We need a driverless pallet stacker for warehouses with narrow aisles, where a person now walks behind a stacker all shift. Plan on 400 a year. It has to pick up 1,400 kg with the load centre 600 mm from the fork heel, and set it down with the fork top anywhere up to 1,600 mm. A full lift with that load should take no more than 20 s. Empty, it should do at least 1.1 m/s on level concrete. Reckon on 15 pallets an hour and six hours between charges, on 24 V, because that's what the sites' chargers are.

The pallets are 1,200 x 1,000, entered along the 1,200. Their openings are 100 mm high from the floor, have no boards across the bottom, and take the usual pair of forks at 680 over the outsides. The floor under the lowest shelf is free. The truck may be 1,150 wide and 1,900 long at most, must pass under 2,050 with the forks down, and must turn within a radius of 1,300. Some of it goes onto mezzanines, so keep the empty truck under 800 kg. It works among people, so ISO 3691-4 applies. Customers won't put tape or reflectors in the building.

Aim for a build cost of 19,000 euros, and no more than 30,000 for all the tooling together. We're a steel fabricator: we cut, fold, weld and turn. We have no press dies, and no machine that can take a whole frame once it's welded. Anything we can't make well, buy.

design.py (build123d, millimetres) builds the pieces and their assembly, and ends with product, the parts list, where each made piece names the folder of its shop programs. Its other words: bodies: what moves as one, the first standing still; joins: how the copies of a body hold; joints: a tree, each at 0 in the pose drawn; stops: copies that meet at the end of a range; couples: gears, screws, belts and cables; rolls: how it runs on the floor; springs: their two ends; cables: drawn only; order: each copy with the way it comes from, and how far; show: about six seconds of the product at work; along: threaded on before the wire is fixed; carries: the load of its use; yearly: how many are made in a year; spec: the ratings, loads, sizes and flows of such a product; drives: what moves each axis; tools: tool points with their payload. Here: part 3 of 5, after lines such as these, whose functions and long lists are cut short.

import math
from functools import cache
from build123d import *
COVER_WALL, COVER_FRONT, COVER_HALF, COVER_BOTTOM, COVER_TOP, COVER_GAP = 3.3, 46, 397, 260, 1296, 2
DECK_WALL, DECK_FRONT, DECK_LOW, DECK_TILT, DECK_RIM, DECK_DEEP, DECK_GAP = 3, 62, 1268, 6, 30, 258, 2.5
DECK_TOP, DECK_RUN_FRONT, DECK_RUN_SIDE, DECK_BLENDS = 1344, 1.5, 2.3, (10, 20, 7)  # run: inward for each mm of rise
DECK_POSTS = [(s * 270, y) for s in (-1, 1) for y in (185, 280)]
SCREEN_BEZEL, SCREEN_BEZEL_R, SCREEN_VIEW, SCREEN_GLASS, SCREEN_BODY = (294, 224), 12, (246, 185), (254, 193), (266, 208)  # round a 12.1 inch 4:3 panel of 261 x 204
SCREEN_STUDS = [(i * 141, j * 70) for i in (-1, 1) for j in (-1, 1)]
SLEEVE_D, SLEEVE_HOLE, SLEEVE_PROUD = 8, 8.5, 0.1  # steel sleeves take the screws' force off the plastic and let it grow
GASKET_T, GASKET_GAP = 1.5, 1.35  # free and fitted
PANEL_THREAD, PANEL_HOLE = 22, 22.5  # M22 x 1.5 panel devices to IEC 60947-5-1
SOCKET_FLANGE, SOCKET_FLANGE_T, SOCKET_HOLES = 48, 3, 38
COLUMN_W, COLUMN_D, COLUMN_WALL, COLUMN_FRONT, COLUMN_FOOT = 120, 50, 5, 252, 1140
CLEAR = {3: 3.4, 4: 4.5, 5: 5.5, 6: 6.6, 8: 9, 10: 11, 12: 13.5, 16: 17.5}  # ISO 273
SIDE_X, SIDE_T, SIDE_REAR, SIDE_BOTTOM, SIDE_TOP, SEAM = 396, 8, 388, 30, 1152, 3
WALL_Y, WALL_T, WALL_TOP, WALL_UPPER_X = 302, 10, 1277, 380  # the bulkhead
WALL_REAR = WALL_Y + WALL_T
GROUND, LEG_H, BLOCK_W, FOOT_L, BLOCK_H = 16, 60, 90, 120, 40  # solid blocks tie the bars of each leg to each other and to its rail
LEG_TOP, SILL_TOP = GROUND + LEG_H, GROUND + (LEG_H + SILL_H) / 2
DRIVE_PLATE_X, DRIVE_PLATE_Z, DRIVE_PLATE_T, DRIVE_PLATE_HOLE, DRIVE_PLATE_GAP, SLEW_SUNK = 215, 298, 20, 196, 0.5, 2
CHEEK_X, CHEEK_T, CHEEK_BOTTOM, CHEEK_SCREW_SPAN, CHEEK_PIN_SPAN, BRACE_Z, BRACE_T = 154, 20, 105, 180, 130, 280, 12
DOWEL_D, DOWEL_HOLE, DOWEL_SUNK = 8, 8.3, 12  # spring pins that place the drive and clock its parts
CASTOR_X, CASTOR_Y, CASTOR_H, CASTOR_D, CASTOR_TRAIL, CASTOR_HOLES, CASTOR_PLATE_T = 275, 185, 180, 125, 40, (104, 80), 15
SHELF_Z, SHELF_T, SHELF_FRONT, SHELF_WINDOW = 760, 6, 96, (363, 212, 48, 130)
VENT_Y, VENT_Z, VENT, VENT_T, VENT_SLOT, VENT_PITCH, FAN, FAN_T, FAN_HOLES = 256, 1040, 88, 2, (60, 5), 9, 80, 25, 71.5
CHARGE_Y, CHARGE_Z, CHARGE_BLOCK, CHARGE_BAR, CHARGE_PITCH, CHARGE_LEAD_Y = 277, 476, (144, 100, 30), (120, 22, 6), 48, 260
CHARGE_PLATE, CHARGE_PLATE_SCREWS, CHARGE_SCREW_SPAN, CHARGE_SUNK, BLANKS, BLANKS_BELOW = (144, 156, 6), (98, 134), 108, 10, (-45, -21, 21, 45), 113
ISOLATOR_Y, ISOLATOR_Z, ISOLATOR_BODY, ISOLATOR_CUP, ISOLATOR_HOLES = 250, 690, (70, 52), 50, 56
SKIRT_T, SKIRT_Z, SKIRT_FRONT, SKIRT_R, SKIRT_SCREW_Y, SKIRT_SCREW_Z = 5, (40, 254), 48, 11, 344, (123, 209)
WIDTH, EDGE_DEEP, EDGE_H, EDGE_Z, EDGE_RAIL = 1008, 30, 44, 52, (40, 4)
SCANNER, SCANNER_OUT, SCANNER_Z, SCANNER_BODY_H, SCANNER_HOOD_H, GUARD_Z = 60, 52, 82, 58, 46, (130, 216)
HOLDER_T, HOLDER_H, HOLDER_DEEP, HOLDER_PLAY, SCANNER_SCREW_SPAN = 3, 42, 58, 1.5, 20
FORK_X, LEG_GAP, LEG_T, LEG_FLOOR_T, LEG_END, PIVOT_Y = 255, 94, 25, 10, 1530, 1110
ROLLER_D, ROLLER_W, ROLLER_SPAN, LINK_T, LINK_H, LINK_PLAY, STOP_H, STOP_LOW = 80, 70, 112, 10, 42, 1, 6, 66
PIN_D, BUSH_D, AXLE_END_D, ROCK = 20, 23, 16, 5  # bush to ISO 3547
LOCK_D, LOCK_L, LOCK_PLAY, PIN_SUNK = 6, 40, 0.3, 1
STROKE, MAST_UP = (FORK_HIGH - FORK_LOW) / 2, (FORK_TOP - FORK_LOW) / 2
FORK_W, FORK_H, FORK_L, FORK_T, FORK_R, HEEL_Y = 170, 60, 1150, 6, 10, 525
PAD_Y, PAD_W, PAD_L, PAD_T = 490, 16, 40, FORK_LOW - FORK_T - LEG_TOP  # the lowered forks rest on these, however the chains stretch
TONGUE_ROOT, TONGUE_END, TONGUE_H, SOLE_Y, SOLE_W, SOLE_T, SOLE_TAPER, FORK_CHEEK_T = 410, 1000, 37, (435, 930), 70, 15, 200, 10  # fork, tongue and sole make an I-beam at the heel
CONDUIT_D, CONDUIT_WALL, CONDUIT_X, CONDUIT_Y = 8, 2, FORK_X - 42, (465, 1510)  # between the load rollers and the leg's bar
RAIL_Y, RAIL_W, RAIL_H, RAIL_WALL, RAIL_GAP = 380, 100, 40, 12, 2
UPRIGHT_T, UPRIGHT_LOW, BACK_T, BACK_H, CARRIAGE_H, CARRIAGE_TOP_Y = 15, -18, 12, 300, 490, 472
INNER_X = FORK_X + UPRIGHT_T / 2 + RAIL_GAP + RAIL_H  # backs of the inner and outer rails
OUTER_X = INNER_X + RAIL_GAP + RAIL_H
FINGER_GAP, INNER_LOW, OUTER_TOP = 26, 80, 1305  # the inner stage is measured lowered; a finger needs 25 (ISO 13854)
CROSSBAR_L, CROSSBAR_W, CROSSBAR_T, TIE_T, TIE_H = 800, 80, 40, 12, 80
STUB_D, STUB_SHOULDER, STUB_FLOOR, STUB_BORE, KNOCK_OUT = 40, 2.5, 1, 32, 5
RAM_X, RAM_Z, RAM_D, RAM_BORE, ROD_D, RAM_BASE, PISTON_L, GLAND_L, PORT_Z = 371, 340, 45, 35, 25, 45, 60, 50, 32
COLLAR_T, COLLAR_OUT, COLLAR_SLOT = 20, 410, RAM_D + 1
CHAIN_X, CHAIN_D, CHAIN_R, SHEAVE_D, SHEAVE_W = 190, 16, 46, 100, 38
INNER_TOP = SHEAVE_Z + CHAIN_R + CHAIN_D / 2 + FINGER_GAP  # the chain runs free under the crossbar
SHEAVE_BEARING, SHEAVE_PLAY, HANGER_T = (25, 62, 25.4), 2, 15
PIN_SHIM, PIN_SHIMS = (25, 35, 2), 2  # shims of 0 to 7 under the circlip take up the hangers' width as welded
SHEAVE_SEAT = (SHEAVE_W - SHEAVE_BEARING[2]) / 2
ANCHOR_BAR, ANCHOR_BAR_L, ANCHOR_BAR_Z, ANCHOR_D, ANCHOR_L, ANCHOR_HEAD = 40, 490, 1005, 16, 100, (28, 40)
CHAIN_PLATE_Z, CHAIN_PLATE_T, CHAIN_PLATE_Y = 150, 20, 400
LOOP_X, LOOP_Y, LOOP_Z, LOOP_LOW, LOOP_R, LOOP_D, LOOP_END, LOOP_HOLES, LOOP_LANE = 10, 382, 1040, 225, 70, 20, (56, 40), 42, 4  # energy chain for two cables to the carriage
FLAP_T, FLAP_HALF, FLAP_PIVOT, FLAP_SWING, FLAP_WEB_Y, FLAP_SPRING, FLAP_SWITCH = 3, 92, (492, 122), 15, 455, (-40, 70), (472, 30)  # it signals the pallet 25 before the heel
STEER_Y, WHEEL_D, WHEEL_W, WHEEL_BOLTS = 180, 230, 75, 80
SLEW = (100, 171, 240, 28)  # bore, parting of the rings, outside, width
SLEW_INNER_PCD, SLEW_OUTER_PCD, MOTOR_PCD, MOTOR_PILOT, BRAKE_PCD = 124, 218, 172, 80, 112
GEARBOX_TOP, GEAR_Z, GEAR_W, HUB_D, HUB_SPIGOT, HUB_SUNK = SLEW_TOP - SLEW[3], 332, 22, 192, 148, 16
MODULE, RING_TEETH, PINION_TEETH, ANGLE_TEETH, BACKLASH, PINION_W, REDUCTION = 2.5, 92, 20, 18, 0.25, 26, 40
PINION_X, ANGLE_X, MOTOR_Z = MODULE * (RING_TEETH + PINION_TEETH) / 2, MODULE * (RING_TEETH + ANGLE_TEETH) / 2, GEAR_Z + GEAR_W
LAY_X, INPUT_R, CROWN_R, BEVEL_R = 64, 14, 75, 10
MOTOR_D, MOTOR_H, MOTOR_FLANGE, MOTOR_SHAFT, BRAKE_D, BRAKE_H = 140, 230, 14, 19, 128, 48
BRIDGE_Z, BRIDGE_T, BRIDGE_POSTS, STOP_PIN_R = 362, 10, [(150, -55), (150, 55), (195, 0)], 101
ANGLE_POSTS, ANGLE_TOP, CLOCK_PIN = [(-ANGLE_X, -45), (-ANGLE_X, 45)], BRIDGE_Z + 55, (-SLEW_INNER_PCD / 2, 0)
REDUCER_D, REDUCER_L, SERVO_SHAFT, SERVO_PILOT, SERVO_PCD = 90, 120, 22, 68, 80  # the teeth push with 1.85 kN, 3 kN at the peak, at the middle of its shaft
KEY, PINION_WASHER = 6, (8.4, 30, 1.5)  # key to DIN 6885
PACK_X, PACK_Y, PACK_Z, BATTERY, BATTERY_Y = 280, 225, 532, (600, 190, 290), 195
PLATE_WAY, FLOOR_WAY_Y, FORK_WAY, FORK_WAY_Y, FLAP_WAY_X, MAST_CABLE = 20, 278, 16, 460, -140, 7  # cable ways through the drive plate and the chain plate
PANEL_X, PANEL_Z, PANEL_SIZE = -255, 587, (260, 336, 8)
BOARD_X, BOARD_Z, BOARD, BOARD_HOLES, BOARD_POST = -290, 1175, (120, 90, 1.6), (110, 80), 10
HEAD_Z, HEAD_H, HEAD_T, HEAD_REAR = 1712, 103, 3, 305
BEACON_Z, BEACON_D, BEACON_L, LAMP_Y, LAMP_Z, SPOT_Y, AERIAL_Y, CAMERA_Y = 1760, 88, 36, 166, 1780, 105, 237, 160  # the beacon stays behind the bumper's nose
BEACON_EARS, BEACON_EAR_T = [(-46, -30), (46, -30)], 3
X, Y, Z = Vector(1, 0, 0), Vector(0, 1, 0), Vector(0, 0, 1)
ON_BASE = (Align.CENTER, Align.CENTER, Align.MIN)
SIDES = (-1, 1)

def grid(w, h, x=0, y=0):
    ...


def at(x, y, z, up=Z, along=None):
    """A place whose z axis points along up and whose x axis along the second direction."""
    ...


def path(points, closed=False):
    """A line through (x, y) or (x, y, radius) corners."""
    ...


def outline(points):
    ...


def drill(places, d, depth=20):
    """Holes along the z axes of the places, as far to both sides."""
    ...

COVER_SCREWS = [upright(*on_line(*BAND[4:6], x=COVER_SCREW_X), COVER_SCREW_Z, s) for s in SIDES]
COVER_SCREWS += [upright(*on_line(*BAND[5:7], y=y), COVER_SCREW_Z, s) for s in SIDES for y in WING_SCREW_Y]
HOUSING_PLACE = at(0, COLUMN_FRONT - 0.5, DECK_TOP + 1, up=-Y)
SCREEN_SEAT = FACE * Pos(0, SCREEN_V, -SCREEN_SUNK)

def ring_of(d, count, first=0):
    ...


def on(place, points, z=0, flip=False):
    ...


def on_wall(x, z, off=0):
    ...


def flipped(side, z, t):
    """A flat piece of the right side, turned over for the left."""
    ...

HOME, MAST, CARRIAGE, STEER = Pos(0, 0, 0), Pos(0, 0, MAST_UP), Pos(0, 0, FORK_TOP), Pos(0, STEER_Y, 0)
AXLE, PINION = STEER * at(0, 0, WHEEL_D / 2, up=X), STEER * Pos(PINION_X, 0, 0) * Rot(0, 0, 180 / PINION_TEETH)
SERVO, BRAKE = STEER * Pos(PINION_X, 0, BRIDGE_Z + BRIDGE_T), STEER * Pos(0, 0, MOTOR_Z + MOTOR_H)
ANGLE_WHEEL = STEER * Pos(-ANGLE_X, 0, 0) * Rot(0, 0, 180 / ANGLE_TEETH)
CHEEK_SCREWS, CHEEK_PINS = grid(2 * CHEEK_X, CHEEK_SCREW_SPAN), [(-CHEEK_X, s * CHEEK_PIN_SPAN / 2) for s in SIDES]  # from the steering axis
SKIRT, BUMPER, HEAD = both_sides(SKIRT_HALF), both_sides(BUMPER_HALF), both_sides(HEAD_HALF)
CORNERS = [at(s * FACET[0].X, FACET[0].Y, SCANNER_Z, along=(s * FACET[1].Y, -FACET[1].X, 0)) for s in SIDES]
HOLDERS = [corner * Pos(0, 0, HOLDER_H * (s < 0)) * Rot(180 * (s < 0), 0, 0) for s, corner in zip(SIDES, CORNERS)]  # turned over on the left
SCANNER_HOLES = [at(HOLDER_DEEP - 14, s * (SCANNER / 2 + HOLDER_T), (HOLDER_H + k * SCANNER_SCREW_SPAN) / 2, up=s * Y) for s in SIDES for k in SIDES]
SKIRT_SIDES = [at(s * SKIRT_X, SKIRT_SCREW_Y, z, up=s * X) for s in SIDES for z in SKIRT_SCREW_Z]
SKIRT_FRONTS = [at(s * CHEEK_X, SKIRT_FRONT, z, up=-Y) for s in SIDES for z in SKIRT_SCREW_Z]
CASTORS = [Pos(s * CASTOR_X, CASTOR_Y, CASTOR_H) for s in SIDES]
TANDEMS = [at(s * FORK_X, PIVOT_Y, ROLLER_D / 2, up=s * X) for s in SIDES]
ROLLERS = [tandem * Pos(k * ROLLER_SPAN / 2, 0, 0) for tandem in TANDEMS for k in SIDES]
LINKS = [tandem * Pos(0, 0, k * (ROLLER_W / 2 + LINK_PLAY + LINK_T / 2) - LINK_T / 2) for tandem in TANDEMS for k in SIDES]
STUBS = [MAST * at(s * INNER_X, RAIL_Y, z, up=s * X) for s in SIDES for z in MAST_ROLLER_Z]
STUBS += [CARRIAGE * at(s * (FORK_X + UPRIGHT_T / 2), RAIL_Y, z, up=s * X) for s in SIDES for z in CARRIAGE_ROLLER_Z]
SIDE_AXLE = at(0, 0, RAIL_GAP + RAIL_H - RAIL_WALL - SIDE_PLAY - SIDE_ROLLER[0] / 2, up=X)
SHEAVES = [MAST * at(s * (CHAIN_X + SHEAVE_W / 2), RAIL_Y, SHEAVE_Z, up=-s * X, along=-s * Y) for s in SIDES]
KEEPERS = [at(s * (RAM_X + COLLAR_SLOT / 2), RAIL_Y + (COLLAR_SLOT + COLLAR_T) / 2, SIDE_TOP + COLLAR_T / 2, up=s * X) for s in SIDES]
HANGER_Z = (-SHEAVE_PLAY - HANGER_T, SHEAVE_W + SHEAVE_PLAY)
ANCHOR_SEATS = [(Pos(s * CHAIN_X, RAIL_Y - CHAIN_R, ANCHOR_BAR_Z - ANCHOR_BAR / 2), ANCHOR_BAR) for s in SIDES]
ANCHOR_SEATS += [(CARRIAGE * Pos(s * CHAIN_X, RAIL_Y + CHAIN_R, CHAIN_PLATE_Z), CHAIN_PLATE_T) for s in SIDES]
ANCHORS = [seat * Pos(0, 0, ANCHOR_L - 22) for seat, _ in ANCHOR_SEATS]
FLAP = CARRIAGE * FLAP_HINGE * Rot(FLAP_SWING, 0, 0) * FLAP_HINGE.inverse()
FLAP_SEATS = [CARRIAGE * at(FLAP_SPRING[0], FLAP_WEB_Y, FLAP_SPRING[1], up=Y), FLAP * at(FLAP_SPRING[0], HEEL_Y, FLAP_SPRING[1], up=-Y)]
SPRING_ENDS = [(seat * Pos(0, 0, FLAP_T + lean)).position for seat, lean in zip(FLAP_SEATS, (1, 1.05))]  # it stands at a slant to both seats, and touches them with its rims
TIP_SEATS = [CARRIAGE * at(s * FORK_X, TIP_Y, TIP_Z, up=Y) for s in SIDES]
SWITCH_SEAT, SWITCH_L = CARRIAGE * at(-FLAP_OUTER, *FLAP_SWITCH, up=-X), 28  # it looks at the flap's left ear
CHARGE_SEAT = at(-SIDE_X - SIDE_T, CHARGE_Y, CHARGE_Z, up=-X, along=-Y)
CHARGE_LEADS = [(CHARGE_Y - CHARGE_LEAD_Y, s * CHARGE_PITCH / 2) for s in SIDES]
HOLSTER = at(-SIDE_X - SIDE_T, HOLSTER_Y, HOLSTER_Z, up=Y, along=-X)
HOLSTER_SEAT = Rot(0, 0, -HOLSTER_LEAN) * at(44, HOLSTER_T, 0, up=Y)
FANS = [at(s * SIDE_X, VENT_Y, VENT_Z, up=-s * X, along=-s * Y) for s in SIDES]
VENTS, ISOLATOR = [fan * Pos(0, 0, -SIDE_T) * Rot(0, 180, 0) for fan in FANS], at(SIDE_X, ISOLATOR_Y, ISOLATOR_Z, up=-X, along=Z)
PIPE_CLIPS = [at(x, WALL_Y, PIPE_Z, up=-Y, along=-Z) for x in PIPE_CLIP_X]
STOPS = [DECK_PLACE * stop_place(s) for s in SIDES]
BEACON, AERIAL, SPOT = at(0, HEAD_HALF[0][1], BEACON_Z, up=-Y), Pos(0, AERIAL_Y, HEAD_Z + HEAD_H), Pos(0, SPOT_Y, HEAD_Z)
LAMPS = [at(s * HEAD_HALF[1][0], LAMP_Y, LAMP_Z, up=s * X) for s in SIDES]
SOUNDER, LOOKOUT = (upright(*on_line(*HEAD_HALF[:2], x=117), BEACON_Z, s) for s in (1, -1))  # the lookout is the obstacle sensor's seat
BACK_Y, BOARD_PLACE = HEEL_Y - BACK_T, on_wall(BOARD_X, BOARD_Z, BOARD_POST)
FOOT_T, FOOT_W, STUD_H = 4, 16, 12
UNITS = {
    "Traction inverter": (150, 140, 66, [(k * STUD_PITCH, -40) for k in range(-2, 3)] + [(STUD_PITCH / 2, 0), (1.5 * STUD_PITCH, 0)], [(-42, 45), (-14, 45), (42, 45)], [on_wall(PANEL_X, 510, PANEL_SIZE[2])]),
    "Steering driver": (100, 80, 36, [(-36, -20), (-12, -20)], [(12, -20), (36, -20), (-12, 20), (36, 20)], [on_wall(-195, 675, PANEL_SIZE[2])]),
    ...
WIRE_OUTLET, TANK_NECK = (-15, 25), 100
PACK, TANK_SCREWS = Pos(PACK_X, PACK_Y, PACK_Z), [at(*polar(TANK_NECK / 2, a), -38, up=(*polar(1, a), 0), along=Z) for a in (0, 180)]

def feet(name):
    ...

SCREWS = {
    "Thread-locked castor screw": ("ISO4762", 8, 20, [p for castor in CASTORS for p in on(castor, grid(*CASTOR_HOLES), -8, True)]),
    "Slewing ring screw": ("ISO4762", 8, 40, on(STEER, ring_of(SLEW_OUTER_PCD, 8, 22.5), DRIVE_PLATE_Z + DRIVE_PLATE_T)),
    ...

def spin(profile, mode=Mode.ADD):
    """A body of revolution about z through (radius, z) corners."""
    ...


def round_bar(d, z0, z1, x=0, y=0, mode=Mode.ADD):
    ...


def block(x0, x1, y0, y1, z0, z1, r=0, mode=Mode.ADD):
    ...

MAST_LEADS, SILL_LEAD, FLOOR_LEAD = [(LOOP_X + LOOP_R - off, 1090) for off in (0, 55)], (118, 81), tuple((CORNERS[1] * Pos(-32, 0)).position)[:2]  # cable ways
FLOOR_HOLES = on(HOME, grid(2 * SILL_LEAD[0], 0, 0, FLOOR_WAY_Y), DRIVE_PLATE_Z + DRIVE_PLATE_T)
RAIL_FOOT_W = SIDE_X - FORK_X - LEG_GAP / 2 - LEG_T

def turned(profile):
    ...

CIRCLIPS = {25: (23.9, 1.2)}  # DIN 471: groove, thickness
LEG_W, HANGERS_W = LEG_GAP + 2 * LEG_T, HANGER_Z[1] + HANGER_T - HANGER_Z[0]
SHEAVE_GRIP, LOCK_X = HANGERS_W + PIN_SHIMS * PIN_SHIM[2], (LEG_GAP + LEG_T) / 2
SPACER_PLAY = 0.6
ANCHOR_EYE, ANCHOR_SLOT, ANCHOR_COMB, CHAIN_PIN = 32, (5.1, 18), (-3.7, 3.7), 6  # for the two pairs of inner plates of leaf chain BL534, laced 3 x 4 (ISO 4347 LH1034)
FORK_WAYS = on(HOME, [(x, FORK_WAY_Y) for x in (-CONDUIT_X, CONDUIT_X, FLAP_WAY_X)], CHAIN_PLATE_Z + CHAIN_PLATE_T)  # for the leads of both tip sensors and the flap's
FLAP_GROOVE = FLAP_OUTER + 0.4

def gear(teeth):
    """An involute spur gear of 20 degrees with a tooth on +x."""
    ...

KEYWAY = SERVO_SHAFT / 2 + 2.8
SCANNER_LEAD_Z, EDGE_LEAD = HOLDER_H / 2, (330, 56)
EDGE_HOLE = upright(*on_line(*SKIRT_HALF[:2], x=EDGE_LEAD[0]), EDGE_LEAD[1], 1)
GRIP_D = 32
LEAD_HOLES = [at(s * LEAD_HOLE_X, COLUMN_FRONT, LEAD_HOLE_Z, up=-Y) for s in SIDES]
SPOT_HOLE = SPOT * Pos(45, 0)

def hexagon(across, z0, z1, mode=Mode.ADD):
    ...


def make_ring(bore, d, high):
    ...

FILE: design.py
@cache
def make_loop_end():
    w, h = LOOP_END
    with BuildPart() as link:
        block(-w / 2, w / 2, -h / 2, h / 2, 0, FOOT_T, 3)
        block(-LOOP_D / 2 - 3, LOOP_D / 2 + 3, -h / 2, h / 2, FOOT_T, LOOP_D)
        drill([at(0, 0, LOOP_D / 2 + s * LOOP_LANE, up=Y) for s in SIDES], MAST_CABLE, h)
        drill(on(HOME, grid(LOOP_HOLES, 0)), CLEAR[5])
    return link.part


@cache
def make_spring_pin(d, length):
    return turned([(0.3 * d, 0), (d / 2 - 0.5, 0), (d / 2 + 0.04, 2), (d / 2 + 0.04, length - 2), (d / 2 - 0.5, length), (0.3 * d, length)])


@cache
def make_grommet(hole, t):
    r, bore = hole / 2, hole / 2 - (1.5 if hole < 12 else 3)
    return turned([(bore, -t - 2), (r - 0.5, -t - 2), (r + 0.5, -t), (r, -t), (r, 0), (r + 2.5, 0), (r + 2.5, 2), (bore, 2)])


@cache
def make_circlip(bore, d, t, gap=4):
    with BuildPart() as clip:
        add(make_ring(bore, d, t))
        block(-gap / 2, gap / 2, -d, 0, 0, t, mode=Mode.SUBTRACT)
    return clip.part


def make_shaft_circlip(d):
    return make_circlip(CIRCLIPS[d][0], CIRCLIPS[d][0] + 7, CIRCLIPS[d][1])


@cache
def make_standoff(d, across, length, stud):
    with BuildPart() as post:
        hexagon(across, 0, length)
        round_bar(d, -stud, 0)
        round_bar(d, max(length - 14, 3), length, mode=Mode.SUBTRACT)
    return post.part


@cache
def make_insert():
    return turned([(2.5, -8), (3, -8), (3, 0), (2.5, 0)])


@cache
def make_key():
    with BuildPart() as key:
        block(KEYWAY - 0.3 - KEY, KEYWAY - 0.3, -KEY / 2, KEY / 2, 3, 23)
    return key.part


@cache
def make_bearing_ring(bore, parting, d, w, inner, edge=0.5):
    """One ring of a ball bearing; the row of balls is a ridge on the inner ring."""
    p, ball = parting / 2, min(w / 5, 4)
    if inner:
        return turned([(bore / 2, 0), (p - 0.2, 0), (p - 0.2, w / 2 - ball), (p + ball - 0.1, w / 2), (p - 0.2, w / 2 + ball), (p - 0.2, w), (bore / 2, w)])
    return turned([(p + 0.2, 0), (d / 2 - edge, 0), (d / 2, edge), (d / 2, w - edge), (d / 2 - edge, w), (p + 0.2, w), (p + 0.2, w / 2 + ball - 0.2), (p + ball, w / 2), (p + 0.2, w / 2 - ball + 0.2)])


@cache
def make_slewing_ring(inner):
    with BuildPart() as ring:
        add(make_bearing_ring(*SLEW, inner))
        drill(on(HOME, ring_of(SLEW_INNER_PCD if inner else SLEW_OUTER_PCD, 8, 22.5)), CLEAR[8] if inner else 8, 30)
        if inner:
            drill([Pos(*CLOCK_PIN)], DOWEL_HOLE, 30)
    return ring.part


UPRIGHT_AXLE = at(0, 0, WHEEL_D / 2, up=X)
SPUR_Z = (238, 252)


@cache
def make_gearbox_case():
    with BuildPart() as lower:
        spin([(0, 2), (42, 2), (46, 28), (84, 28, 5), (84, 62, 8), (48, 66), (44, 92, 5), (0, 92)])
    with BuildPart() as room:
        spin([(0, 0), (28, 0), (28, 10), (20.3, 10), (20.3, 12), (34, 12), (34, 31), (78, 33), (78, 57), (24, 57), (24, 67), (34, 67), (34, 87), (0, 87)])
    with BuildPart() as case:
        add(UPRIGHT_AXLE * lower.part)
        block(42, 90, -45, 45, WHEEL_D / 2, SPUR_Z[0], 16)
        round_bar(168, SPUR_Z[0] - 5, GEARBOX_TOP - 3)
        round_bar(112, SPUR_Z[0] - 5, GEARBOX_TOP - 3, LAY_X)
        round_bar(160, GEARBOX_TOP - 3, GEARBOX_TOP)
        round_bar(SLEW[0] - 0.02, GEARBOX_TOP, GEARBOX_TOP + 6)
        add(UPRIGHT_AXLE * room.part, mode=Mode.SUBTRACT)
        round_bar(2 * (LAY_X - INPUT_R) + 3, SPUR_Z[0] - 0.5, SPUR_Z[1] + 0.5, LAY_X, mode=Mode.SUBTRACT)
        round_bar(2 * INPUT_R + 6, SPUR_Z[0] - 0.5, SPUR_Z[1] + 0.5, mode=Mode.SUBTRACT)
        round_bar(2 * BEVEL_R + 0.1, 195, SPUR_Z[1] + 10, LAY_X, mode=Mode.SUBTRACT)
        round_bar(2 * BEVEL_R + 6, 165, 195, LAY_X, mode=Mode.SUBTRACT)
        round_bar(26.1, SPUR_Z[1], GEARBOX_TOP + 6, mode=Mode.SUBTRACT)
        for x, y in ring_of(SLEW_INNER_PCD, 8, 22.5):
            round_bar(8, GEARBOX_TOP - 17, GEARBOX_TOP, x, y, mode=Mode.SUBTRACT)
        round_bar(DOWEL_D, GEARBOX_TOP - DOWEL_SUNK, GEARBOX_TOP, *CLOCK_PIN, mode=Mode.SUBTRACT)
    return case.part


@cache
def make_gearbox_output():
    face = LAY_X - BEVEL_R - 0.2
    with BuildPart() as shaft:  # flange, shaft and crown wheel
        spin([(0, -24), (24, -24), (25, -23), (25, -14), (52, -14), (52, 0), (20, 0), (20, 31), (26, 31), (26, 36), (CROWN_R, 36), (CROWN_R, face), (52, face), (48, 47), (23, 47), (23, 67), (20, 67), (20, 86), (0, 86)])
        drill(on(HOME, ring_of(WHEEL_BOLTS, 5)), 10, 15)
    return shaft.part


@cache
def make_gearbox_lay_shaft():
    r = LAY_X - INPUT_R - 0.2
    return turned([(0, 168), (BEVEL_R - 2, 168), (BEVEL_R, 190), (BEVEL_R, SPUR_Z[0]), (r, SPUR_Z[0]), (r, SPUR_Z[1]), (BEVEL_R, SPUR_Z[1]), (BEVEL_R, SPUR_Z[1] + 9), (0, SPUR_Z[1] + 9)])


SHAFT_END = 268


@cache
def make_gearbox_input():
    with BuildPart() as pinion:
        spin([(0, SPUR_Z[0]), (INPUT_R, SPUR_Z[0]), (INPUT_R, SPUR_Z[1]), (13, SPUR_Z[1]), (13, 292), (0, 292)])
        round_bar(MOTOR_SHAFT, SHAFT_END - 1, 292, mode=Mode.SUBTRACT)
        block(0, 11.6, -3, 3, SHAFT_END - 1, 292, mode=Mode.SUBTRACT)
    return pinion.part


@cache
def make_drive_wheel():
    w = WHEEL_W / 2
    with BuildPart() as wheel:
        spin([(25.03, -26), (88, -26), (92, -w), (100, -w), (100, w), (92, w), (90, -14), (25.03, -14)])
        drill(on(HOME, ring_of(WHEEL_BOLTS, 5), -20), CLEAR[10], 8)
    return wheel.part


@cache
def make_tyre(bore, d, w):
    return turned([(bore / 2, -w / 2), (d / 2, -w / 2, 4), (d / 2, w / 2, 4), (bore / 2, w / 2)])


MOTOR_GLANDS = [(-86, y, 202) for y in (-28, 0, 28)]


@cache
def make_motor_stator():
    r = MOTOR_D / 2
    with BuildPart() as motor:
        spin([(12.55, -5), (MOTOR_PILOT / 2 - 0.04, -5), (MOTOR_PILOT / 2 - 0.04, 0), (r + 8, 0), (r + 8, MOTOR_FLANGE), (r, MOTOR_FLANGE), (r, MOTOR_H - 24), (r + 8, MOTOR_H - 24), (r + 8, MOTOR_H - 6), (r, MOTOR_H), (12.55, MOTOR_H),
              (12.55, MOTOR_H - 22), (r - 10, MOTOR_H - 22), (r - 10, 178), (42.4, 178), (42.4, 48), (r - 10, 48), (r - 10, 16), (12.55, 16)])
        for x, y in ring_of(MOTOR_PCD, 4, 45):
            round_bar(20, 0, MOTOR_FLANGE, x, y)
        for x, y in ring_of(MOTOR_D + 8, 3):
            round_bar(6, MOTOR_FLANGE, MOTOR_H - 24, x, y)  # tie rods
        block(-98, 8 - r, -42, 42, 150, 184, 4)  # closed terminal box
        for x, y, z in MOTOR_GLANDS:
            round_bar(19, 184, z, x, y)
        drill(on(HOME, ring_of(MOTOR_PCD, 4, 45)), CLEAR[8], 15)
        drill(on(HOME, ring_of(BRAKE_PCD, 3, 60), MOTOR_H), 6, 15)
    return motor.part


@cache
def make_motor_rotor():
    r, low, high = MOTOR_SHAFT / 2, SHAFT_END - MOTOR_Z, MOTOR_H + BRAKE_H + 20
    with BuildPart() as rotor:
        spin([(0, low), (r, low), (r, -8), (12.5, -8), (12.5, 16.2), (16, 16.2), (16, 48), (42, 48), (42, 178), (16, 178), (16, MOTOR_H - 22.2), (12.5, MOTOR_H - 22.2), (12.5, MOTOR_H), (r, MOTOR_H), (r, high), (0, high)])
        block(0, 11.5, -3, 3, low + 2, low + 22)  # keys for the gearbox and the brake
        block(0, 11.5, -3, 3, MOTOR_H + 1, MOTOR_H + 16)
    return rotor.part


@cache
def make_brake_body():
    with BuildPart() as brake:
        spin([(50, 0), (BRAKE_D / 2, 0), (BRAKE_D / 2, 6), (BRAKE_D / 2 - 2, 6), (BRAKE_D / 2 - 2, 18), (BRAKE_D / 2, 18), (BRAKE_D / 2, BRAKE_H), (20, BRAKE_H), (20, 14.2), (50, 14.2)])
        drill(on(HOME, ring_of(BRAKE_PCD, 3, 60)), CLEAR[6], 60)
        drill(on(HOME, [(0, -37), (0, 37)], BRAKE_H), 5, 11)
    return brake.part


@cache
def make_brake_disc():
    with BuildPart() as disc:
        spin([(MOTOR_SHAFT / 2, 0), (18, 0), (18, 0.2), (48, 0.2), (48, 14), (18, 14), (18, 18), (MOTOR_SHAFT / 2, 18)])
        block(0, 11.6, -3, 3, 0, 18, mode=Mode.SUBTRACT)
    return disc.part


@cache
def make_motor_encoder():
    with BuildPart() as encoder:
        round_bar(56, 0, 30)
        block(-12, 12, -45, 45, 0, FOOT_T, 8)
        round_bar(MOTOR_SHAFT + 0.4, 0, 22, mode=Mode.SUBTRACT)
        drill(on(HOME, [(0, -37), (0, 37)]), CLEAR[5], 5)
    return encoder.part


CARRIER = (30, 96)  # from the reducer's flange, above its two output bearings


@cache
def make_reducer_case():
    low, high = CARRIER
    with BuildPart() as case:
        round_bar(SERVO_PILOT, -5, 0)
        round_bar(REDUCER_D, 0, high + 4)
        block(-30, 30, -30, 30, high + 4, REDUCER_L, 6)
        spin([(0, -5), (17.55, -5), (17.55, low), (35, low), (35, high), (7.05, high), (7.05, REDUCER_L), (0, REDUCER_L)], Mode.SUBTRACT)
        drill(on(HOME, ring_of(SERVO_PCD, 4, 45)), 6, 13)
    return case.part


@cache
def make_reducer_output():
    top, r = BRIDGE_Z + BRIDGE_T - GEAR_Z + 2, SERVO_SHAFT / 2 - 0.01
    low, high = top + CARRIER[0] + 0.2, top + CARRIER[1] - 0.2
    with BuildPart() as shaft:  # with the planet carrier
        spin([(4, 0.5), (r, 0.5), (r, PINION_W), (17.5, PINION_W), (17.5, low), (34.5, low), (34.5, high), (7.2, high), (7.2, high - 16), (0, high - 16), (0, 19), (4, 19)])
        add(make_key(), mode=Mode.SUBTRACT)
    return shaft.part


SERVO_L = 130


@cache
def make_servo_stator():
    with BuildPart() as servo:
        block(-30, 30, -30, 30, 0, SERVO_L - 30, 7)
        round_bar(56, SERVO_L - 30, SERVO_L)  # absolute encoder
        spin([(0, 0), (7.05, 0), (7.05, 12), (17.3, 12), (17.3, 88), (7.05, 88), (7.05, 110), (0, 110)], Mode.SUBTRACT)
    return servo.part


@cache
def make_servo_rotor():
    return turned([(0, -39), (7, -39), (7, 12.2), (17, 12.2), (17, 87.8), (7, 87.8), (7, 109), (0, 109)])


@cache
def make_angle_encoder():
    with BuildPart() as case:
        with BuildSketch(Plane.XY.offset(BRIDGE_Z)):
            SlotCenterToCenter(2 * ANGLE_POSTS[1][1], 24, rotation=90)
        extrude(amount=BRIDGE_T)
        round_bar(40, BRIDGE_Z, ANGLE_TOP)
        spin([(0, BRIDGE_Z), (5.05, BRIDGE_Z), (5.05, BRIDGE_Z + 20), (12, BRIDGE_Z + 20), (12, BRIDGE_Z + 30), (0, BRIDGE_Z + 30)], Mode.SUBTRACT)
        drill([Pos(0, y, BRIDGE_Z) for _, y in ANGLE_POSTS], CLEAR[8])
    return case.part


@cache
def make_angle_wheel():
    with BuildPart() as wheel:
        extrude(Pos(0, 0, GEAR_Z + 4) * gear(ANGLE_TEETH), amount=GEAR_W - 8, dir=Z)
        round_bar(10, GEAR_Z + 4, BRIDGE_Z + 21)
        round_bar(23, BRIDGE_Z + 20.1, BRIDGE_Z + 29.9)
    return wheel.part


# ---- Castors and load rollers
@cache
def make_castor_mount():
    with BuildPart() as plate:
        block(-67, 67, -55, 55, -8, 0, 12)
        spin([(0, -8), (40, -8), (40, -16), (12, -16), (12, -30.2), (18, -30.2), (18, -35), (0, -35)])
        drill(on(HOME, grid(*CASTOR_HOLES)), CLEAR[8], 10)
    return plate.part


CASTOR_AXLE = at(0, CASTOR_TRAIL, CASTOR_D / 2 - CASTOR_H, up=X)


@cache
def make_castor_fork():
    axle = CASTOR_AXLE.position
    with BuildPart() as fork:
        round_bar(84, -30, -16.1)
        for side in SIDES:
            extrude(Plane.YZ.offset(side * 30) * outline([(-24, -30), (-44, -92, 12), (axle.Y + 22, axle.Z - 26, 16), (axle.Y - 8, axle.Z + 26), (24, -30)]), amount=3, both=True)
        with Locations(CASTOR_AXLE):
            Cylinder(10, 74)
        block(-30, 30, -50, -26, -92, -84)
        spin_at = Pos(0, -40, -84)
        add(spin_at * turned([(0, 0), *((11 + 3 * (k % 2), 4 * k) for k in range(15)), (0, 56)]))  # the preloaded spring
        round_bar(24.1, -30, -16, mode=Mode.SUBTRACT)
    return fork.part


@cache
def make_castor_wheel():
    return turned([(10.05, -26.7), (20, -26.7), (22, -12), (44, -12), (48, -25), (CASTOR_D / 2, -25, 6), (CASTOR_D / 2, 25, 6), (48, 25), (44, 12), (22, 12), (20, 26.7), (10.05, 26.7)])


@cache
def make_roller_hub():
    w = ROLLER_W / 2
    return turned([(14.4, -w + 0.5), (23.5, -w + 0.5), (23.5, -w), (32, -w), (32, w), (23.5, w), (23.5, w - 0.5), (14.4, w - 0.5), (14.4, w - 4), (18, w - 7), (14.4, w - 10), (14.4, 10 - w), (18, 7 - w), (14.4, 4 - w)])


@cache
def make_roller_bearings():
    w, end = ROLLER_W / 2, ROLLER_W / 2 + LINK_PLAY - 0.15
    return turned([(PIN_D / 2, -end), (14.3, -end), (14.3, 4.1 - w), (17.85, 7 - w), (14.3, 9.9 - w), (14.3, w - 9.9), (17.85, w - 7), (14.3, w - 4.1), (14.3, end), (PIN_D / 2, end)])


# ---- Hydraulics
BARREL_L, ROD_L, PORT_D, PORT_FACE = RAM_BASE + PISTON_L + STROKE + GLAND_L, INNER_TOP - RAM_Z - RAM_BASE, 13.16, RAM_D / 2 - 2  # G 1/4 port


@cache
def make_cylinder_barrel():
    r, gland = RAM_D / 2, BARREL_L - GLAND_L
    with BuildPart() as barrel:
        spin([(6, 0), (r - 1, 0), (r, 1), (r, gland), (r + 1, gland), (r + 1, BARREL_L - 3), (r - 4, BARREL_L), (ROD_D / 2 + 0.05, BARREL_L), (ROD_D / 2 + 0.05, gland), (RAM_BORE / 2, gland), (RAM_BORE / 2, RAM_BASE),
              (3, RAM_BASE), (3, PORT_Z - 3), (0, PORT_Z - 3), (0, 19), (6, 19)])
        with Locations(at(0, -PORT_FACE, PORT_Z, up=-Y)):
            Cylinder(11.5, 5, align=ON_BASE, mode=Mode.SUBTRACT)
            Cylinder(PORT_D / 2, 24, mode=Mode.SUBTRACT)
            Cylinder(3, 2 * PORT_FACE, mode=Mode.SUBTRACT)
    return barrel.part


@cache
def make_cylinder_rod():
    return turned([(0, 0), (RAM_BORE / 2 - 0.05, 0), (RAM_BORE / 2 - 0.05, PISTON_L), (ROD_D / 2, PISTON_L), (ROD_D / 2, ROD_L), (6, ROD_L), (6, ROD_L - 24), (0, ROD_L - 24)])


BURST_L, PORT_DEEP, BANJO_OUTLET = 82, 12, at(30, 0, 9, up=X)


@cache
def make_burst_valve():
    with BuildPart() as valve:  # long, so that its hexagon stands in front of the bulkhead
        round_bar(PORT_D, -10, 0)
        round_bar(19, 0, BURST_L)
        hexagon(19, BURST_L - 20, BURST_L)
        drill([HOME], 6, BURST_L)
        drill([Pos(0, 0, BURST_L)], PORT_D, PORT_DEEP)
    return valve.part

@cache
def make_pipe_banjo():
    with BuildPart() as nut:
        hexagon(17, -14, 0)
        round_bar(14, -30, -14)
    with BuildPart() as banjo:
        round_bar(PORT_D, -10, 0)
        round_bar(22, 0, 18)
        hexagon(19, 18, 24)
        add(BANJO_OUTLET * nut.part)
        drill([HOME], 6, 12)
        drill([BANJO_OUTLET], 6, 30)
    return banjo.part


PACK_BACK, PACK_PORTS = WALL_Y - PACK_Y, [at(s * 63, 35, 0, up=s * X, along=-Z) for s in SIDES]
PUMP_STUDS, VALVE_SEAT = [(u, -74, 165) for u in (-18, 18)], at(25, -55, 8, up=-Y)


@cache
def make_power_pack():
    with BuildPart() as manifold:
        block(-55, 55, -55, PACK_BACK - 8, -28, 28, 4)
        block(-95, 95, PACK_BACK - 8, PACK_BACK, -48, 48)
        drill(on(at(0, PACK_BACK, 0, up=-Y), grid(160, 70)), CLEAR[8], 9)
        drill([VALVE_SEAT], 20, 28)
        with Locations(*PACK_PORTS):
            Cylinder(12, 8, align=(Align.CENTER, Align.CENTER, Align.MAX))
        drill(PACK_PORTS, PORT_D, PORT_DEEP)
        round_bar(TANK_NECK - 8.1, -50, -28)
        drill(TANK_SCREWS, 5, 15)
        spin([(0, 28), (57, 28), (57, 185), (50, 200, 6), (0, 200)])  # the motor, with its start contactor
        block(-32, 32, -64, -40, 120, 180, 4)
        with Locations(*(at(*p, up=Y) for p in PUMP_STUDS)):
            Cylinder(4, 12, align=ON_BASE)
    return manifold.part


@cache
def make_oil_tank():
    with BuildPart() as tank:
        block(-62, 62, -100, 62, -205, -52, 22)
        round_bar(TANK_NECK, -52, -28)
        round_bar(30, -52, -40, -30, -78)  # filler and breather
        block(-59, 59, -97, 59, -202, -55, 19, Mode.SUBTRACT)
        round_bar(TANK_NECK - 8, -56, -28, mode=Mode.SUBTRACT)
        drill(TANK_SCREWS, CLEAR[5], 6)
    return tank.part


@cache
def make_lowering_valve():
    with BuildPart() as valve:
        round_bar(20, -26, 0)
        hexagon(24, 0, 8)
        round_bar(34, 8, 52)
    return valve.part


# ---- Electrical units
BATTERY_SOCKETS = [at(s * (BATTERY[0] / 2 + 17), 5, 155, up=-Y) for s in SIDES]  # charging on the left, power on the right
BATTERY_BUS, PLUG_NOSE, PLUG_OUTLETS = at(BATTERY[0] / 2, 0, 250, up=X), (22, 52, 22), [at(0, -32, z, up=-Y) for z in (14, 40)]
PLUG_GRIP = 0.06


@cache
def make_battery():
    w, deep, h = BATTERY
    with BuildPart() as battery:
        block(-w / 2, w / 2, -deep / 2, deep / 2, 0, h, 6)
        block(-w / 2 - 28, w / 2 + 28, 10 - deep / 2, deep / 2 - 10, 0, 5, 6)
        with Locations(*BATTERY_SOCKETS):
            Box(34, 70, 45, align=(Align.CENTER, Align.CENTER, Align.MAX))
            Box(*PLUG_NOSE, align=(Align.CENTER, Align.CENTER, Align.MAX), mode=Mode.SUBTRACT)
        with Locations(BATTERY_BUS):
            Cylinder(8, STUD_H, align=ON_BASE)
        with Locations(*on(at(0, -deep / 2, h - 70, up=-Y), grid(w / 2, 0))):
            Box(120, 40, 60, mode=Mode.SUBTRACT)  # grips
        drill(on(HOME, grid(w + 30, 140)), CLEAR[6], 6)
    return battery.part


@cache
def make_battery_plug():
    with BuildPart() as plug:
        Box(PLUG_NOSE[0] + PLUG_GRIP, PLUG_NOSE[1] + PLUG_GRIP, PLUG_NOSE[2], align=(Align.CENTER, Align.CENTER, Align.MAX))
        block(-15, 15, -32, 32, 0, 55, 4)
        block(-6, 6, -32, 32, 55, 85, 4)  # handle
        block(-6, 6, -24, 24, 55, 77, mode=Mode.SUBTRACT)
    return plug.part


ISOLATOR_STUDS, KNOB_SUNK = [at(s * 20, -ISOLATOR_BODY[0] / 2 - STUD_H, ISOLATOR_BODY[1] / 2, up=-Y) for s in SIDES], 14
KNOB_SPINDLE, KNOB_COLLAR, KNOB_PLAY = (8, 10), (14, 4), 0.1


@cache
def make_isolator():
    half, deep = ISOLATOR_BODY[0] / 2, ISOLATOR_BODY[1]
    with BuildPart() as switch:  # its knob lies in a cup, flush with the side plate
        block(-half, half, -half, half, 0, deep, 5)
        round_bar(ISOLATOR_CUP, -SIDE_T, 0)
        round_bar(ISOLATOR_CUP - 4, -SIDE_T, KNOB_SUNK, mode=Mode.SUBTRACT)
        neck = KNOB_SUNK + KNOB_SPINDLE[1]
        round_bar(KNOB_SPINDLE[0] + KNOB_PLAY, KNOB_SUNK, neck, mode=Mode.SUBTRACT)
        round_bar(KNOB_COLLAR[0] + KNOB_PLAY, neck - KNOB_PLAY, neck + KNOB_COLLAR[1] + KNOB_PLAY, mode=Mode.SUBTRACT)
        with Locations(*ISOLATOR_STUDS):
            Cylinder(9, STUD_H, align=(Align.CENTER, Align.CENTER, Align.MAX))  # in rubber boots
        drill(on(HOME, grid(ISOLATOR_HOLES, ISOLATOR_HOLES)), 5, 12)
    return switch.part


@cache
def make_isolator_knob():
    with BuildPart() as knob:
        round_bar(ISOLATOR_CUP - 6, KNOB_SUNK - 4, KNOB_SUNK)
        block(-20, 20, -4, 4, -SIDE_T, KNOB_SUNK - 4, 3)
        neck = KNOB_SUNK + KNOB_SPINDLE[1]
        round_bar(KNOB_SPINDLE[0], KNOB_SUNK, neck)
        round_bar(KNOB_COLLAR[0], neck, neck + KNOB_COLLAR[1])
        drill([at(12, 0, 0, up=Y)], 7)  # for a padlock
    return knob.part


@cache
def make_unit(name):
    w, h, deep, studs, plugs, _ = UNITS[name]
    with BuildPart() as unit:
        block(-w / 2 - FOOT_W, w / 2 + FOOT_W, -h / 2, h / 2, 0, FOOT_T, 3)
        block(-w / 2, w / 2, -h / 2, h / 2, FOOT_T, deep, 3)
        for x, y in studs:
            round_bar(9, deep, deep + STUD_H, x, y)
        for x, y in plugs:
            block(x - 7, x + 7, y - 6, y + 6, deep, deep + STUD_H, 1)
        if name == "Computer":
            with Locations((0, 20, deep)), GridLocations(12, 0, 17, 1):
                Box(7, 90, 20, mode=Mode.SUBTRACT)  # cooling fins
        if name == "Navigation camera":
            round_bar(36, deep, HEAD_H - 16)
        if name == "Height encoder":
            round_bar(14, deep, deep + STUD_H, *WIRE_OUTLET)
        if name == "Rear scanner":
            round_bar(52, deep, deep + 42, -8)  # looks out over the legs, under the carried pallet; lowered forks hide its view, and the truck then creeps
        if name == "Pallet camera":
            for x in (-28, 0, 28):
                round_bar(22, -4, 0, x)
        drill(on(HOME, feet(name)), CLEAR[5], 5)
    return unit.part


@cache
def make_fan():
    with BuildPart() as fan:
        block(-FAN / 2, FAN / 2, -FAN / 2, FAN / 2, 0, FAN_T, 4)
        round_bar(FAN - 4, 0, FAN_T, mode=Mode.SUBTRACT)
        round_bar(35, 0, FAN_T - 1)
        with Locations((0, 0, 1.5)):
            Box(FAN - 2, 4, 3)
            Box(4, FAN - 2, 3)
        with Locations((0, 0, 14)), PolarLocations(26, 7):
            Box(21, 18, 1.5, rotation=(40, 0, 0))
        drill(on(HOME, grid(FAN_HOLES, FAN_HOLES)), 4, 30)
    return fan.part


@cache
def make_scanner_body():
    with BuildPart() as body:
        block(SCANNER_OUT - SCANNER / 2, SCANNER_OUT + SCANNER / 2, -SCANNER / 2, SCANNER / 2, 0, SCANNER_BODY_H, 8)
        drill(SCANNER_HOLES, 5, 11)
    return body.part


@cache
def make_scanner_hood():
    return turned([(0, 0), (29, 0), (29, 6), (23, 8), (28, SCANNER_HOOD_H - 8), (28, SCANNER_HOOD_H, 4), (0, SCANNER_HOOD_H)])


@cache
def make_safety_edge():
    line = Pos(0, 0, EDGE_Z) * path(BUMPER)
    with BuildPart() as edge:
        with BuildSketch(Plane(line @ 0, x_dir=X, z_dir=-Y)):
            d_shape = [(0, -EDGE_H / 2, 19), (EDGE_DEEP, -EDGE_H / 2), (EDGE_DEEP, EDGE_H / 2), (0, EDGE_H / 2, 19)]
            add(outline(d_shape))
            add(outline([(4, -15, 13), (EDGE_DEEP - 9, -15), (EDGE_DEEP - 9, 15), (4, 15, 13)]), mode=Mode.SUBTRACT)
        sweep(path=line)
    return edge.part


BARREL, PLUG_L = 24, 52


@cache
def make_panel_device(*front):
    """A body of that (radius, z) outline in front of the panel, with an M22 barrel through it."""
    return turned([(0, -BARREL), (PANEL_THREAD / 2, -BARREL), (PANEL_THREAD / 2, 0), *front])


def make_bezel():
    return make_panel_device((14.5, 0), (14.5, 3), (13, 4), (0, 4))


@cache
def make_cap(d, z0, z1, r):
    return turned([(0, z0), (d / 2, z0), (d / 2, z1, r), (0, z1)])


@cache
def make_switch_knob(length, high):
    with BuildPart() as knob:
        round_bar(19, 4, 7)
        block(-2, 2, -length / 2, length / 2, 7, high, 1.5)
    return knob.part


@cache
def make_beacon_base():
    with BuildPart() as base:
        add(make_panel_device((BEACON_D / 2 + 2, 0), (BEACON_D / 2 + 2, 10), (0, 10)))
        for ear in BEACON_EARS:
            with BuildSketch():
                SlotCenterPoint(Vector(ear) / 2, ear, 14)
            extrude(amount=BEACON_EAR_T)
        drill(on(HOME, BEACON_EARS), CLEAR[4], 4)
    return base.part


@cache
def make_beacon_lens():
    r = BEACON_D / 2
    ribs = [(r - 3 - k / 2 - out, 18 + 4 * k + up) for k in range(2) for out, up in ((0, 0), (1.5, 1))]
    return turned([(0, 10), (r, 10), (r - 1, 14), (r - 3, 16), *ribs, (r - 6, BEACON_L, 8), (r - 18, BEACON_L), (r - 20, BEACON_L - 2), (0, BEACON_L - 2)])


@cache
def make_sounder():
    with BuildPart() as sounder:
        add(make_panel_device((34, 0), (34, 9, 3), (0, 9)))
        for r in (8, 16, 24):
            spin([(r, 7), (r + 3, 7), (r + 3, 9), (r, 9)], Mode.SUBTRACT)
    return sounder.part


SPOT_AIM = Pos(0, 0, -44) * Rot(125, 0, 0)


@cache
def make_spot_lamp():
    with BuildPart() as lamp:
        add(SPOT_AIM * turned([(0, -26), (24, -26, 10), (26, 18), (0, 18)]))
        block(-29, 29, -10, 10, -3, 0)
        for side in SIDES:
            block(side * 26.5 - 2.5, side * 26.5 + 2.5, -10, 10, -52, -3)
        with Locations(*(at(side * 29, 0, SPOT_AIM.position.Z, up=side * X) for side in SIDES)):
            Cylinder(5, 4, align=ON_BASE)  # heads of the pivot screws
        round_bar(8, 0, 14)
    return lamp.part


@cache
def make_spot_lens():
    with BuildPart() as lens:
        add(SPOT_AIM * make_cap(44, 18, 24, 5))
    return lens.part


@cache
def make_monitor():
    with BuildPart() as monitor:
        block(*(s * v / 2 for v in SCREEN_BEZEL for s in SIDES), 0, 6, SCREEN_BEZEL_R)
        block(*(s * v / 2 for v in SCREEN_BODY for s in SIDES), -34, 0, 6)
        block(*(s * v / 2 for v in SCREEN_GLASS for s in SIDES), 3, 5, mode=Mode.SUBTRACT)
        block(*(s * v / 2 for v in SCREEN_VIEW for s in SIDES), 5, 6, mode=Mode.SUBTRACT)
        for x, y in SCREEN_STUDS:
            round_bar(4, -10, 0, x, y)
    return monitor.part


@cache
def make_monitor_gasket():
    with BuildPart() as gasket:
        with BuildSketch():
            RectangleRounded(*SCREEN_BEZEL, SCREEN_BEZEL_R)
            RectangleRounded(SCREEN_BODY[0] + 2, SCREEN_BODY[1] + 2, 5, mode=Mode.SUBTRACT)
            with Locations(*SCREEN_STUDS):
                Circle(2.5, mode=Mode.SUBTRACT)
        extrude(amount=GASKET_T)
    return gasket.part


@cache
def make_monitor_glass():
    with BuildPart() as glass:
        block(*(s * v / 2 for v in SCREEN_GLASS for s in SIDES), 3, 5)
    return glass.part


PENDANT_GRIP, KEY_FACE = 112, at(24.5, 0, 50, up=X)


@cache
def make_hand_control():
    with BuildPart() as pendant:
        face = Plane.YZ * outline([(-44, 0, 10), (44, 0, 10), (55, 98, 24), (-55, 98, 24)])
        extrude(face, amount=23, both=True)
        fillet(pendant.edges().group_by(Axis.X)[-1], 5)
        spin([(0, -PENDANT_GRIP), (GRIP_D / 2 - 1, -PENDANT_GRIP, 6), (GRIP_D / 2, 0), (0, 0)])
    return pendant.part


@cache
def make_hand_control_keys():
    with BuildPart() as keys:
        extrude(Plane.YZ.offset(23) * outline([(-38, 24, 6), (38, 24, 6), (42, 72, 6), (-42, 72, 6)]), amount=1.5)
        with Locations(*on(KEY_FACE, [(28, 8), (-24, -15), (24, -15)])):
            Cylinder(7, 4, align=ON_BASE)
    return keys.part


def socket_flange(t):
    block(*(s * SOCKET_FLANGE / 2 for s in 2 * SIDES), 0, t, 5)
    drill(on(HOME, grid(SOCKET_HOLES, SOCKET_HOLES)), CLEAR[4])


@cache
def make_socket():
    with BuildPart() as socket:
        socket_flange(SOCKET_FLANGE_T)
        round_bar(PANEL_THREAD, -BARREL, 8)
    return socket.part


@cache
def make_socket_gasket():
    with BuildPart() as gasket:
        socket_flange(GASKET_T)
        drill([HOME], PANEL_HOLE)
    return gasket.part


@cache
def make_plug():
    with BuildPart() as plug:
        spin([(0, 8), (PANEL_THREAD / 2, 8), (PANEL_THREAD / 2, 3.5), (13.5, 3.5), (13.5, 22), (9, 26), (7, PLUG_L), (0, PLUG_L)])
    return plug.part


@cache
def make_socket_cap():
    return turned([(0, 8), (PANEL_THREAD / 2, 8), (PANEL_THREAD / 2, 3.5), (13.5, 3.5), (13.5, 11, 1.5), (0, 11)])


@cache
def make_barrel(d, behind, ahead):
    return turned([(0, -behind), (d / 2, -behind), (d / 2, ahead), (0, ahead)])


# ---- Places of all copies
def pairs(x, y=0, z=0, base=HOME):
    return [base * Pos(s * x, y, z) for s in SIDES]


def up_by(places, z, flip=False):
    return [p * Pos(0, 0, z) * Rot(180 * flip, 0, 0) for p in places]


def rails(x, z, base=HOME):
    return [base * at(s * x, RAIL_Y, z, along=s * Y) for s in SIDES]


MOTOR, PINION_SEAT = STEER * Pos(0, 0, MOTOR_Z), PINION * Pos(0, 0, GEAR_Z - 2)
CHAIN_PINS = [anchor * at(-s * ANCHOR_HEAD[0] / 2, 0, ANCHOR_EYE, up=s * X) for s, anchor in zip(2 * SIDES, ANCHORS)]
SHEAVE_PINS = up_by(SHEAVES, HANGER_Z[1] + HANGER_T, True)
PENDANT, MONITOR, FLAP_AXIS = HOLSTER * HOLSTER_SEAT, HOUSING_PLACE * SCREEN_SEAT * Pos(0, 0, GASKET_GAP), CARRIAGE * at(0, *FLAP_PIVOT, up=X)
LABEL_T, NUT_T, SENSOR_NUT, ANCHOR_NUT = 0.8, 3, 6, 14.8
BATTERY_PLACE, BURST_VALVES = Pos(0, BATTERY_Y, SHELF_Z + SHELF_T), [at(s * RAM_X, RAIL_Y - PORT_FACE, RAM_Z + PORT_Z, up=-Y, along=way) for s, way in zip(SIDES, (X, Z))]
BANJOS, BATTERY_PLUGS = [PACK * port for port in PACK_PORTS] + up_by(BURST_VALVES, BURST_L), [BATTERY_PLACE * socket for socket in BATTERY_SOCKETS]
STOP_BODIES, HEAD_DEVICES = up_by(STOPS, LABEL_T), [BEACON, SOUNDER, *LAMPS, AERIAL, LOOKOUT]
SLEEVES = {"Cover sleeve": (round(COVER_WALL + SLEEVE_PROUD, 1), up_by(COVER_SCREWS, SLEEVE_PROUD)), "Deck sleeve": (DECK_WALL + SLEEVE_PROUD, on(HOME, DECK_POSTS, DECK_TOP + SLEEVE_PROUD)), "Block sleeve": (CHARGE_BLOCK[2] - CHARGE_SUNK, SCREWS["Charging block screw"][3])}
GROMMETS = {  # hole, wall, places
    "Scanner grommet": (16, SKIRT_T + HOLDER_T, [corner * at(-SKIRT_T, 0, SCANNER_LEAD_Z, up=-X) for corner in CORNERS]),
    "Edge grommet": (9, SKIRT_T, up_by([EDGE_HOLE], -SKIRT_T, True)),
    "Column grommet": (24, COLUMN_WALL + 3, up_by(LEAD_HOLES, 3)),
    "Head grommet": (11, HEAD_T, up_by([SPOT_HOLE], 0, True)),
    "Bulkhead grommet": (12, WALL_T, [on_wall(s * SILL_LEAD[0], SILL_LEAD[1]) for s in SIDES]),
    "Floor grommet": (PLATE_WAY, DRIVE_PLATE_T, FLOOR_HOLES),
    "Carriage grommet": (FORK_WAY, CHAIN_PLATE_T, [CARRIAGE * way for way in FORK_WAYS]),
    "Charging grommet": (16, SIDE_T, on(CHARGE_SEAT, CHARGE_LEADS, -SIDE_T, True)),
}
PLACES = {
    **{name: up_by(places, -length) for name, (length, places) in SLEEVES.items()},
    **{name: grommet[2] for name, grommet in GROMMETS.items()},
    **{name: [HOME] for name in ("Sill", "Bulkhead", "Left side plate", "Right side plate", "Drive plate", "Battery shelf", "Top plate", "Anchor bar", "Skirt", "Bumper ledge", "Bumper rail", "Safety edge", "Front cover", "Column", "Column nut plate", "Head band", "Head floor", "Head lid")},
    **{name: screw[3] for name, screw in SCREWS.items()},
    **{name: unit[5] for name, unit in UNITS.items()},
    "Drive cheek": pairs(CHEEK_X),
    "Cheek brace": [flipped(s, BRACE_Z, BRACE_T) for s in SIDES],
    "Cheek pin": on(STEER, CHEEK_PINS, DRIVE_PLATE_Z - DOWEL_SUNK),
    "Clocking pin": on(STEER, [CLOCK_PIN], GEARBOX_TOP - DOWEL_SUNK),
    "Castor plate": [flipped(s, CASTOR_H, CASTOR_PLATE_T) for s in SIDES],
    "Cylinder seat": [flipped(s, RAM_Z - COLLAR_T, COLLAR_T) for s in SIDES],
    "Mast collar": [flipped(s, SIDE_TOP, COLLAR_T) for s in SIDES],
    "Cylinder keeper": KEEPERS,
    "Outer rail": rails(OUTER_X, LEG_TOP),
    "Leg bar": [bar for leg in pairs(FORK_X) for bar in pairs((LEG_GAP + LEG_T) / 2, base=leg)],
    **dict.fromkeys(("Leg floor", "Leg nose"), pairs(FORK_X)),
    "Leg block": pairs(FORK_X, WALL_REAR + BLOCK_W / 2, GROUND + LEG_FLOOR_T),
    "Rail foot": pairs(SIDE_X - RAIL_FOOT_W / 2, WALL_REAR + FOOT_L / 2, LEG_TOP - BLOCK_H),
    "Tandem stop": [stop for leg in pairs(FORK_X) for stop in pairs((LEG_GAP - LINK_T) / 2, PIVOT_Y, STOP_LOW, leg)],
    "Rest pad": [pad for leg in pairs(FORK_X) for pad in pairs((LEG_GAP + LEG_T) / 2, PAD_Y, LEG_TOP, leg)],
    **dict.fromkeys(("Tandem link", "Pivot bush"), LINKS),
    **dict.fromkeys(("Roller axle", "Roller bearings", "Roller hub", "Roller tyre"), ROLLERS),
    "Pivot pin": TANDEMS,
    "Pivot lock pin": pairs(FORK_X + LOCK_X, PIVOT_Y, (ROLLER_D - LOCK_L) / 2),
    **dict.fromkeys(("Castor mount", "Castor fork"), CASTORS),
    "Castor wheel": [castor * CASTOR_AXLE for castor in CASTORS],
    **dict.fromkeys(("Slewing outer ring", "Slewing inner ring"), up_by([STEER], GEARBOX_TOP)),
    **dict.fromkeys(("Gearbox case", "Gearbox input", "Steering hub"), [STEER]),
    "Gearbox lay shaft": [STEER * Pos(LAY_X, 0, 0)],
    **dict.fromkeys(("Gearbox output", "Drive wheel", "Drive tyre"), [AXLE]),
    "Ring gear": up_by([STEER], GEAR_Z),
    "Stop pin": [STEER * Pos(-STOP_PIN_R, 0, GEAR_Z)],
    **dict.fromkeys(("Motor stator", "Motor rotor"), [MOTOR]),
    **dict.fromkeys(("Brake body", "Brake disc"), [BRAKE]),
    "Motor encoder": up_by([BRAKE], BRAKE_H),
    "Steering bridge": up_by([STEER], BRIDGE_Z),
    "Bridge post": on(STEER, BRIDGE_POSTS + ANGLE_POSTS, DRIVE_PLATE_Z + DRIVE_PLATE_T),
    "Angle encoder": [STEER * Pos(-ANGLE_X, 0)],
    "Angle wheel": [ANGLE_WHEEL],
    "Reducer case": [SERVO],
    **dict.fromkeys(("Reducer output", "Pinion key", "Steering pinion"), [PINION_SEAT]),
    "Pinion washer": up_by([PINION_SEAT], -PINION_WASHER[2]),
    **dict.fromkeys(("Servo stator", "Servo rotor"), up_by([SERVO], REDUCER_L)),
    "Cylinder barrel": pairs(RAM_X, RAIL_Y, RAM_Z),
    "Cylinder rod": pairs(RAM_X, RAIL_Y, RAM_Z + RAM_BASE, MAST),
    "Burst valve": BURST_VALVES,
    "Pipe banjo": BANJOS,
    "Pipe clip": PIPE_CLIPS,
    **dict.fromkeys(("Power pack", "Oil tank"), [PACK]),
    "Lowering valve": [PACK * VALVE_SEAT],
    "Inner rail": rails(INNER_X, INNER_LOW, MAST),
    "Crossbar": [MAST * Pos(0, RAIL_Y, INNER_TOP)],
    "Mast tie": [MAST * Pos(0, RAIL_Y - (RAIL_W + TIE_T) / 2, INNER_LOW + 10)],
    "Sheave hanger": [sheave * Pos(0, 0, z) for sheave in SHEAVES for z in HANGER_Z],
    "Sheave guard": up_by(SHEAVES, -SHEAVE_PLAY),
    "Sheave": SHEAVES,
    **dict.fromkeys(("Sheave bearing inner", "Sheave bearing outer"), up_by(SHEAVES, SHEAVE_SEAT)),
    "Bore circlip": up_by(SHEAVES, SHEAVE_SEAT - 2.05),
    "Short spacer": [sheave * Pos(0, 0, z + SPACER_PLAY / 2) for sheave in SHEAVES for z in (-SHEAVE_PLAY, SHEAVE_W - SHEAVE_SEAT)],
    "Sheave pin": SHEAVE_PINS,
    "Sheave shim": [pin * Pos(0, 0, HANGERS_W + k * PIN_SHIM[2]) for k in range(PIN_SHIMS) for pin in SHEAVE_PINS],
    "Sheave circlip": up_by(SHEAVE_PINS, SHEAVE_GRIP + 0.35),
    "Stub axle": STUBS,
    **dict.fromkeys(("Guide roller inner", "Guide roller outer"), up_by(STUBS, STUB_SHOULDER)),
    "Side roller shim": up_by(STUBS, STUB_FLOOR),
    "Side roller holder": STUBS,
    "Side roller": [stub * SIDE_AXLE for stub in STUBS],
    "Chain anchor": ANCHORS,
    "Chain pin": CHAIN_PINS,
    "Chain pin clip": up_by(CHAIN_PINS, ANCHOR_HEAD[0] + 0.35),
    "Anchor nut": [seat * Pos(0, 0, z) for seat, t in ANCHOR_SEATS for z in (t, -ANCHOR_NUT)],
    **dict.fromkeys(("Carriage upright", "Fork", "Fork sole", "Fork nose", "Fork tip"), pairs(FORK_X, base=CARRIAGE)),
    "Carriage cheek": pairs(FORK_X + (FORK_W + FORK_CHEEK_T) / 2, base=CARRIAGE),
    "Heel cheek": pairs(FORK_X - (FORK_W + FORK_CHEEK_T) / 2, base=CARRIAGE),
    "Fork conduit": [CARRIAGE * at(s * CONDUIT_X, CONDUIT_Y[0], -FORK_T - CONDUIT_D / 2, up=Y) for s in SIDES],
    **dict.fromkeys(("Carriage back", "Chain plate", "Flap bracket"), [CARRIAGE]),
    "Carriage tie": [CARRIAGE * Pos(0, RAIL_Y + RAIL_W / 2 + 24, CARRIAGE_H - 30)],
    "Pallet flap": [FLAP],
    "Flap pin": [FLAP_AXIS],
    "Flap clip": up_by([FLAP_AXIS, FLAP_AXIS * Rot(180, 0, 0)], FLAP_GROOVE + 0.05),
    "Spring seat": up_by(FLAP_SEATS, 0),
    "Flap spring": [at(*SPRING_ENDS[0], up=SPRING_ENDS[1] - SPRING_ENDS[0])],
    "Tip sensor": TIP_SEATS,
    "Flap sensor": [SWITCH_SEAT],
    "Sensor nut": [seat * Pos(0, 0, z) for seat in TIP_SEATS for z in (-FORK_T - SENSOR_NUT, 0)] + [SWITCH_SEAT],
    "Battery": [BATTERY_PLACE],
    "Battery plug": BATTERY_PLUGS,
    **dict.fromkeys(("Isolator", "Isolator knob"), [ISOLATOR]),
    "Driver panel": [on_wall(PANEL_X, PANEL_Z)],
    "IO board": [BOARD_PLACE],
    "Board post": on(BOARD_PLACE, grid(*BOARD_HOLES), -BOARD_POST),
    "Fan": FANS,
    "Vent cover": VENTS,
    "Scanner roof": [flipped(s, GUARD_Z[1], SKIRT_T) for s in SIDES],
    "Scanner rib": [flipped(s, GUARD_Z[0], SKIRT_T) for s in SIDES],
    "Scanner holder": HOLDERS,
    "Scanner body": CORNERS,
    "Skirt shim": [at(s * (SIDE_X + SIDE_T), SKIRT_SCREW_Y, sum(SKIRT_SCREW_Z) / 2, up=s * X) for s in SIDES],
    "Skirt side washer": SKIRT_SIDES,
    "Skirt front washer": SKIRT_FRONTS,
    "Scanner hood": [corner * Pos(SCANNER_OUT, 0, SCANNER_BODY_H) for corner in CORNERS],
    "Charging plate": [CHARGE_SEAT],
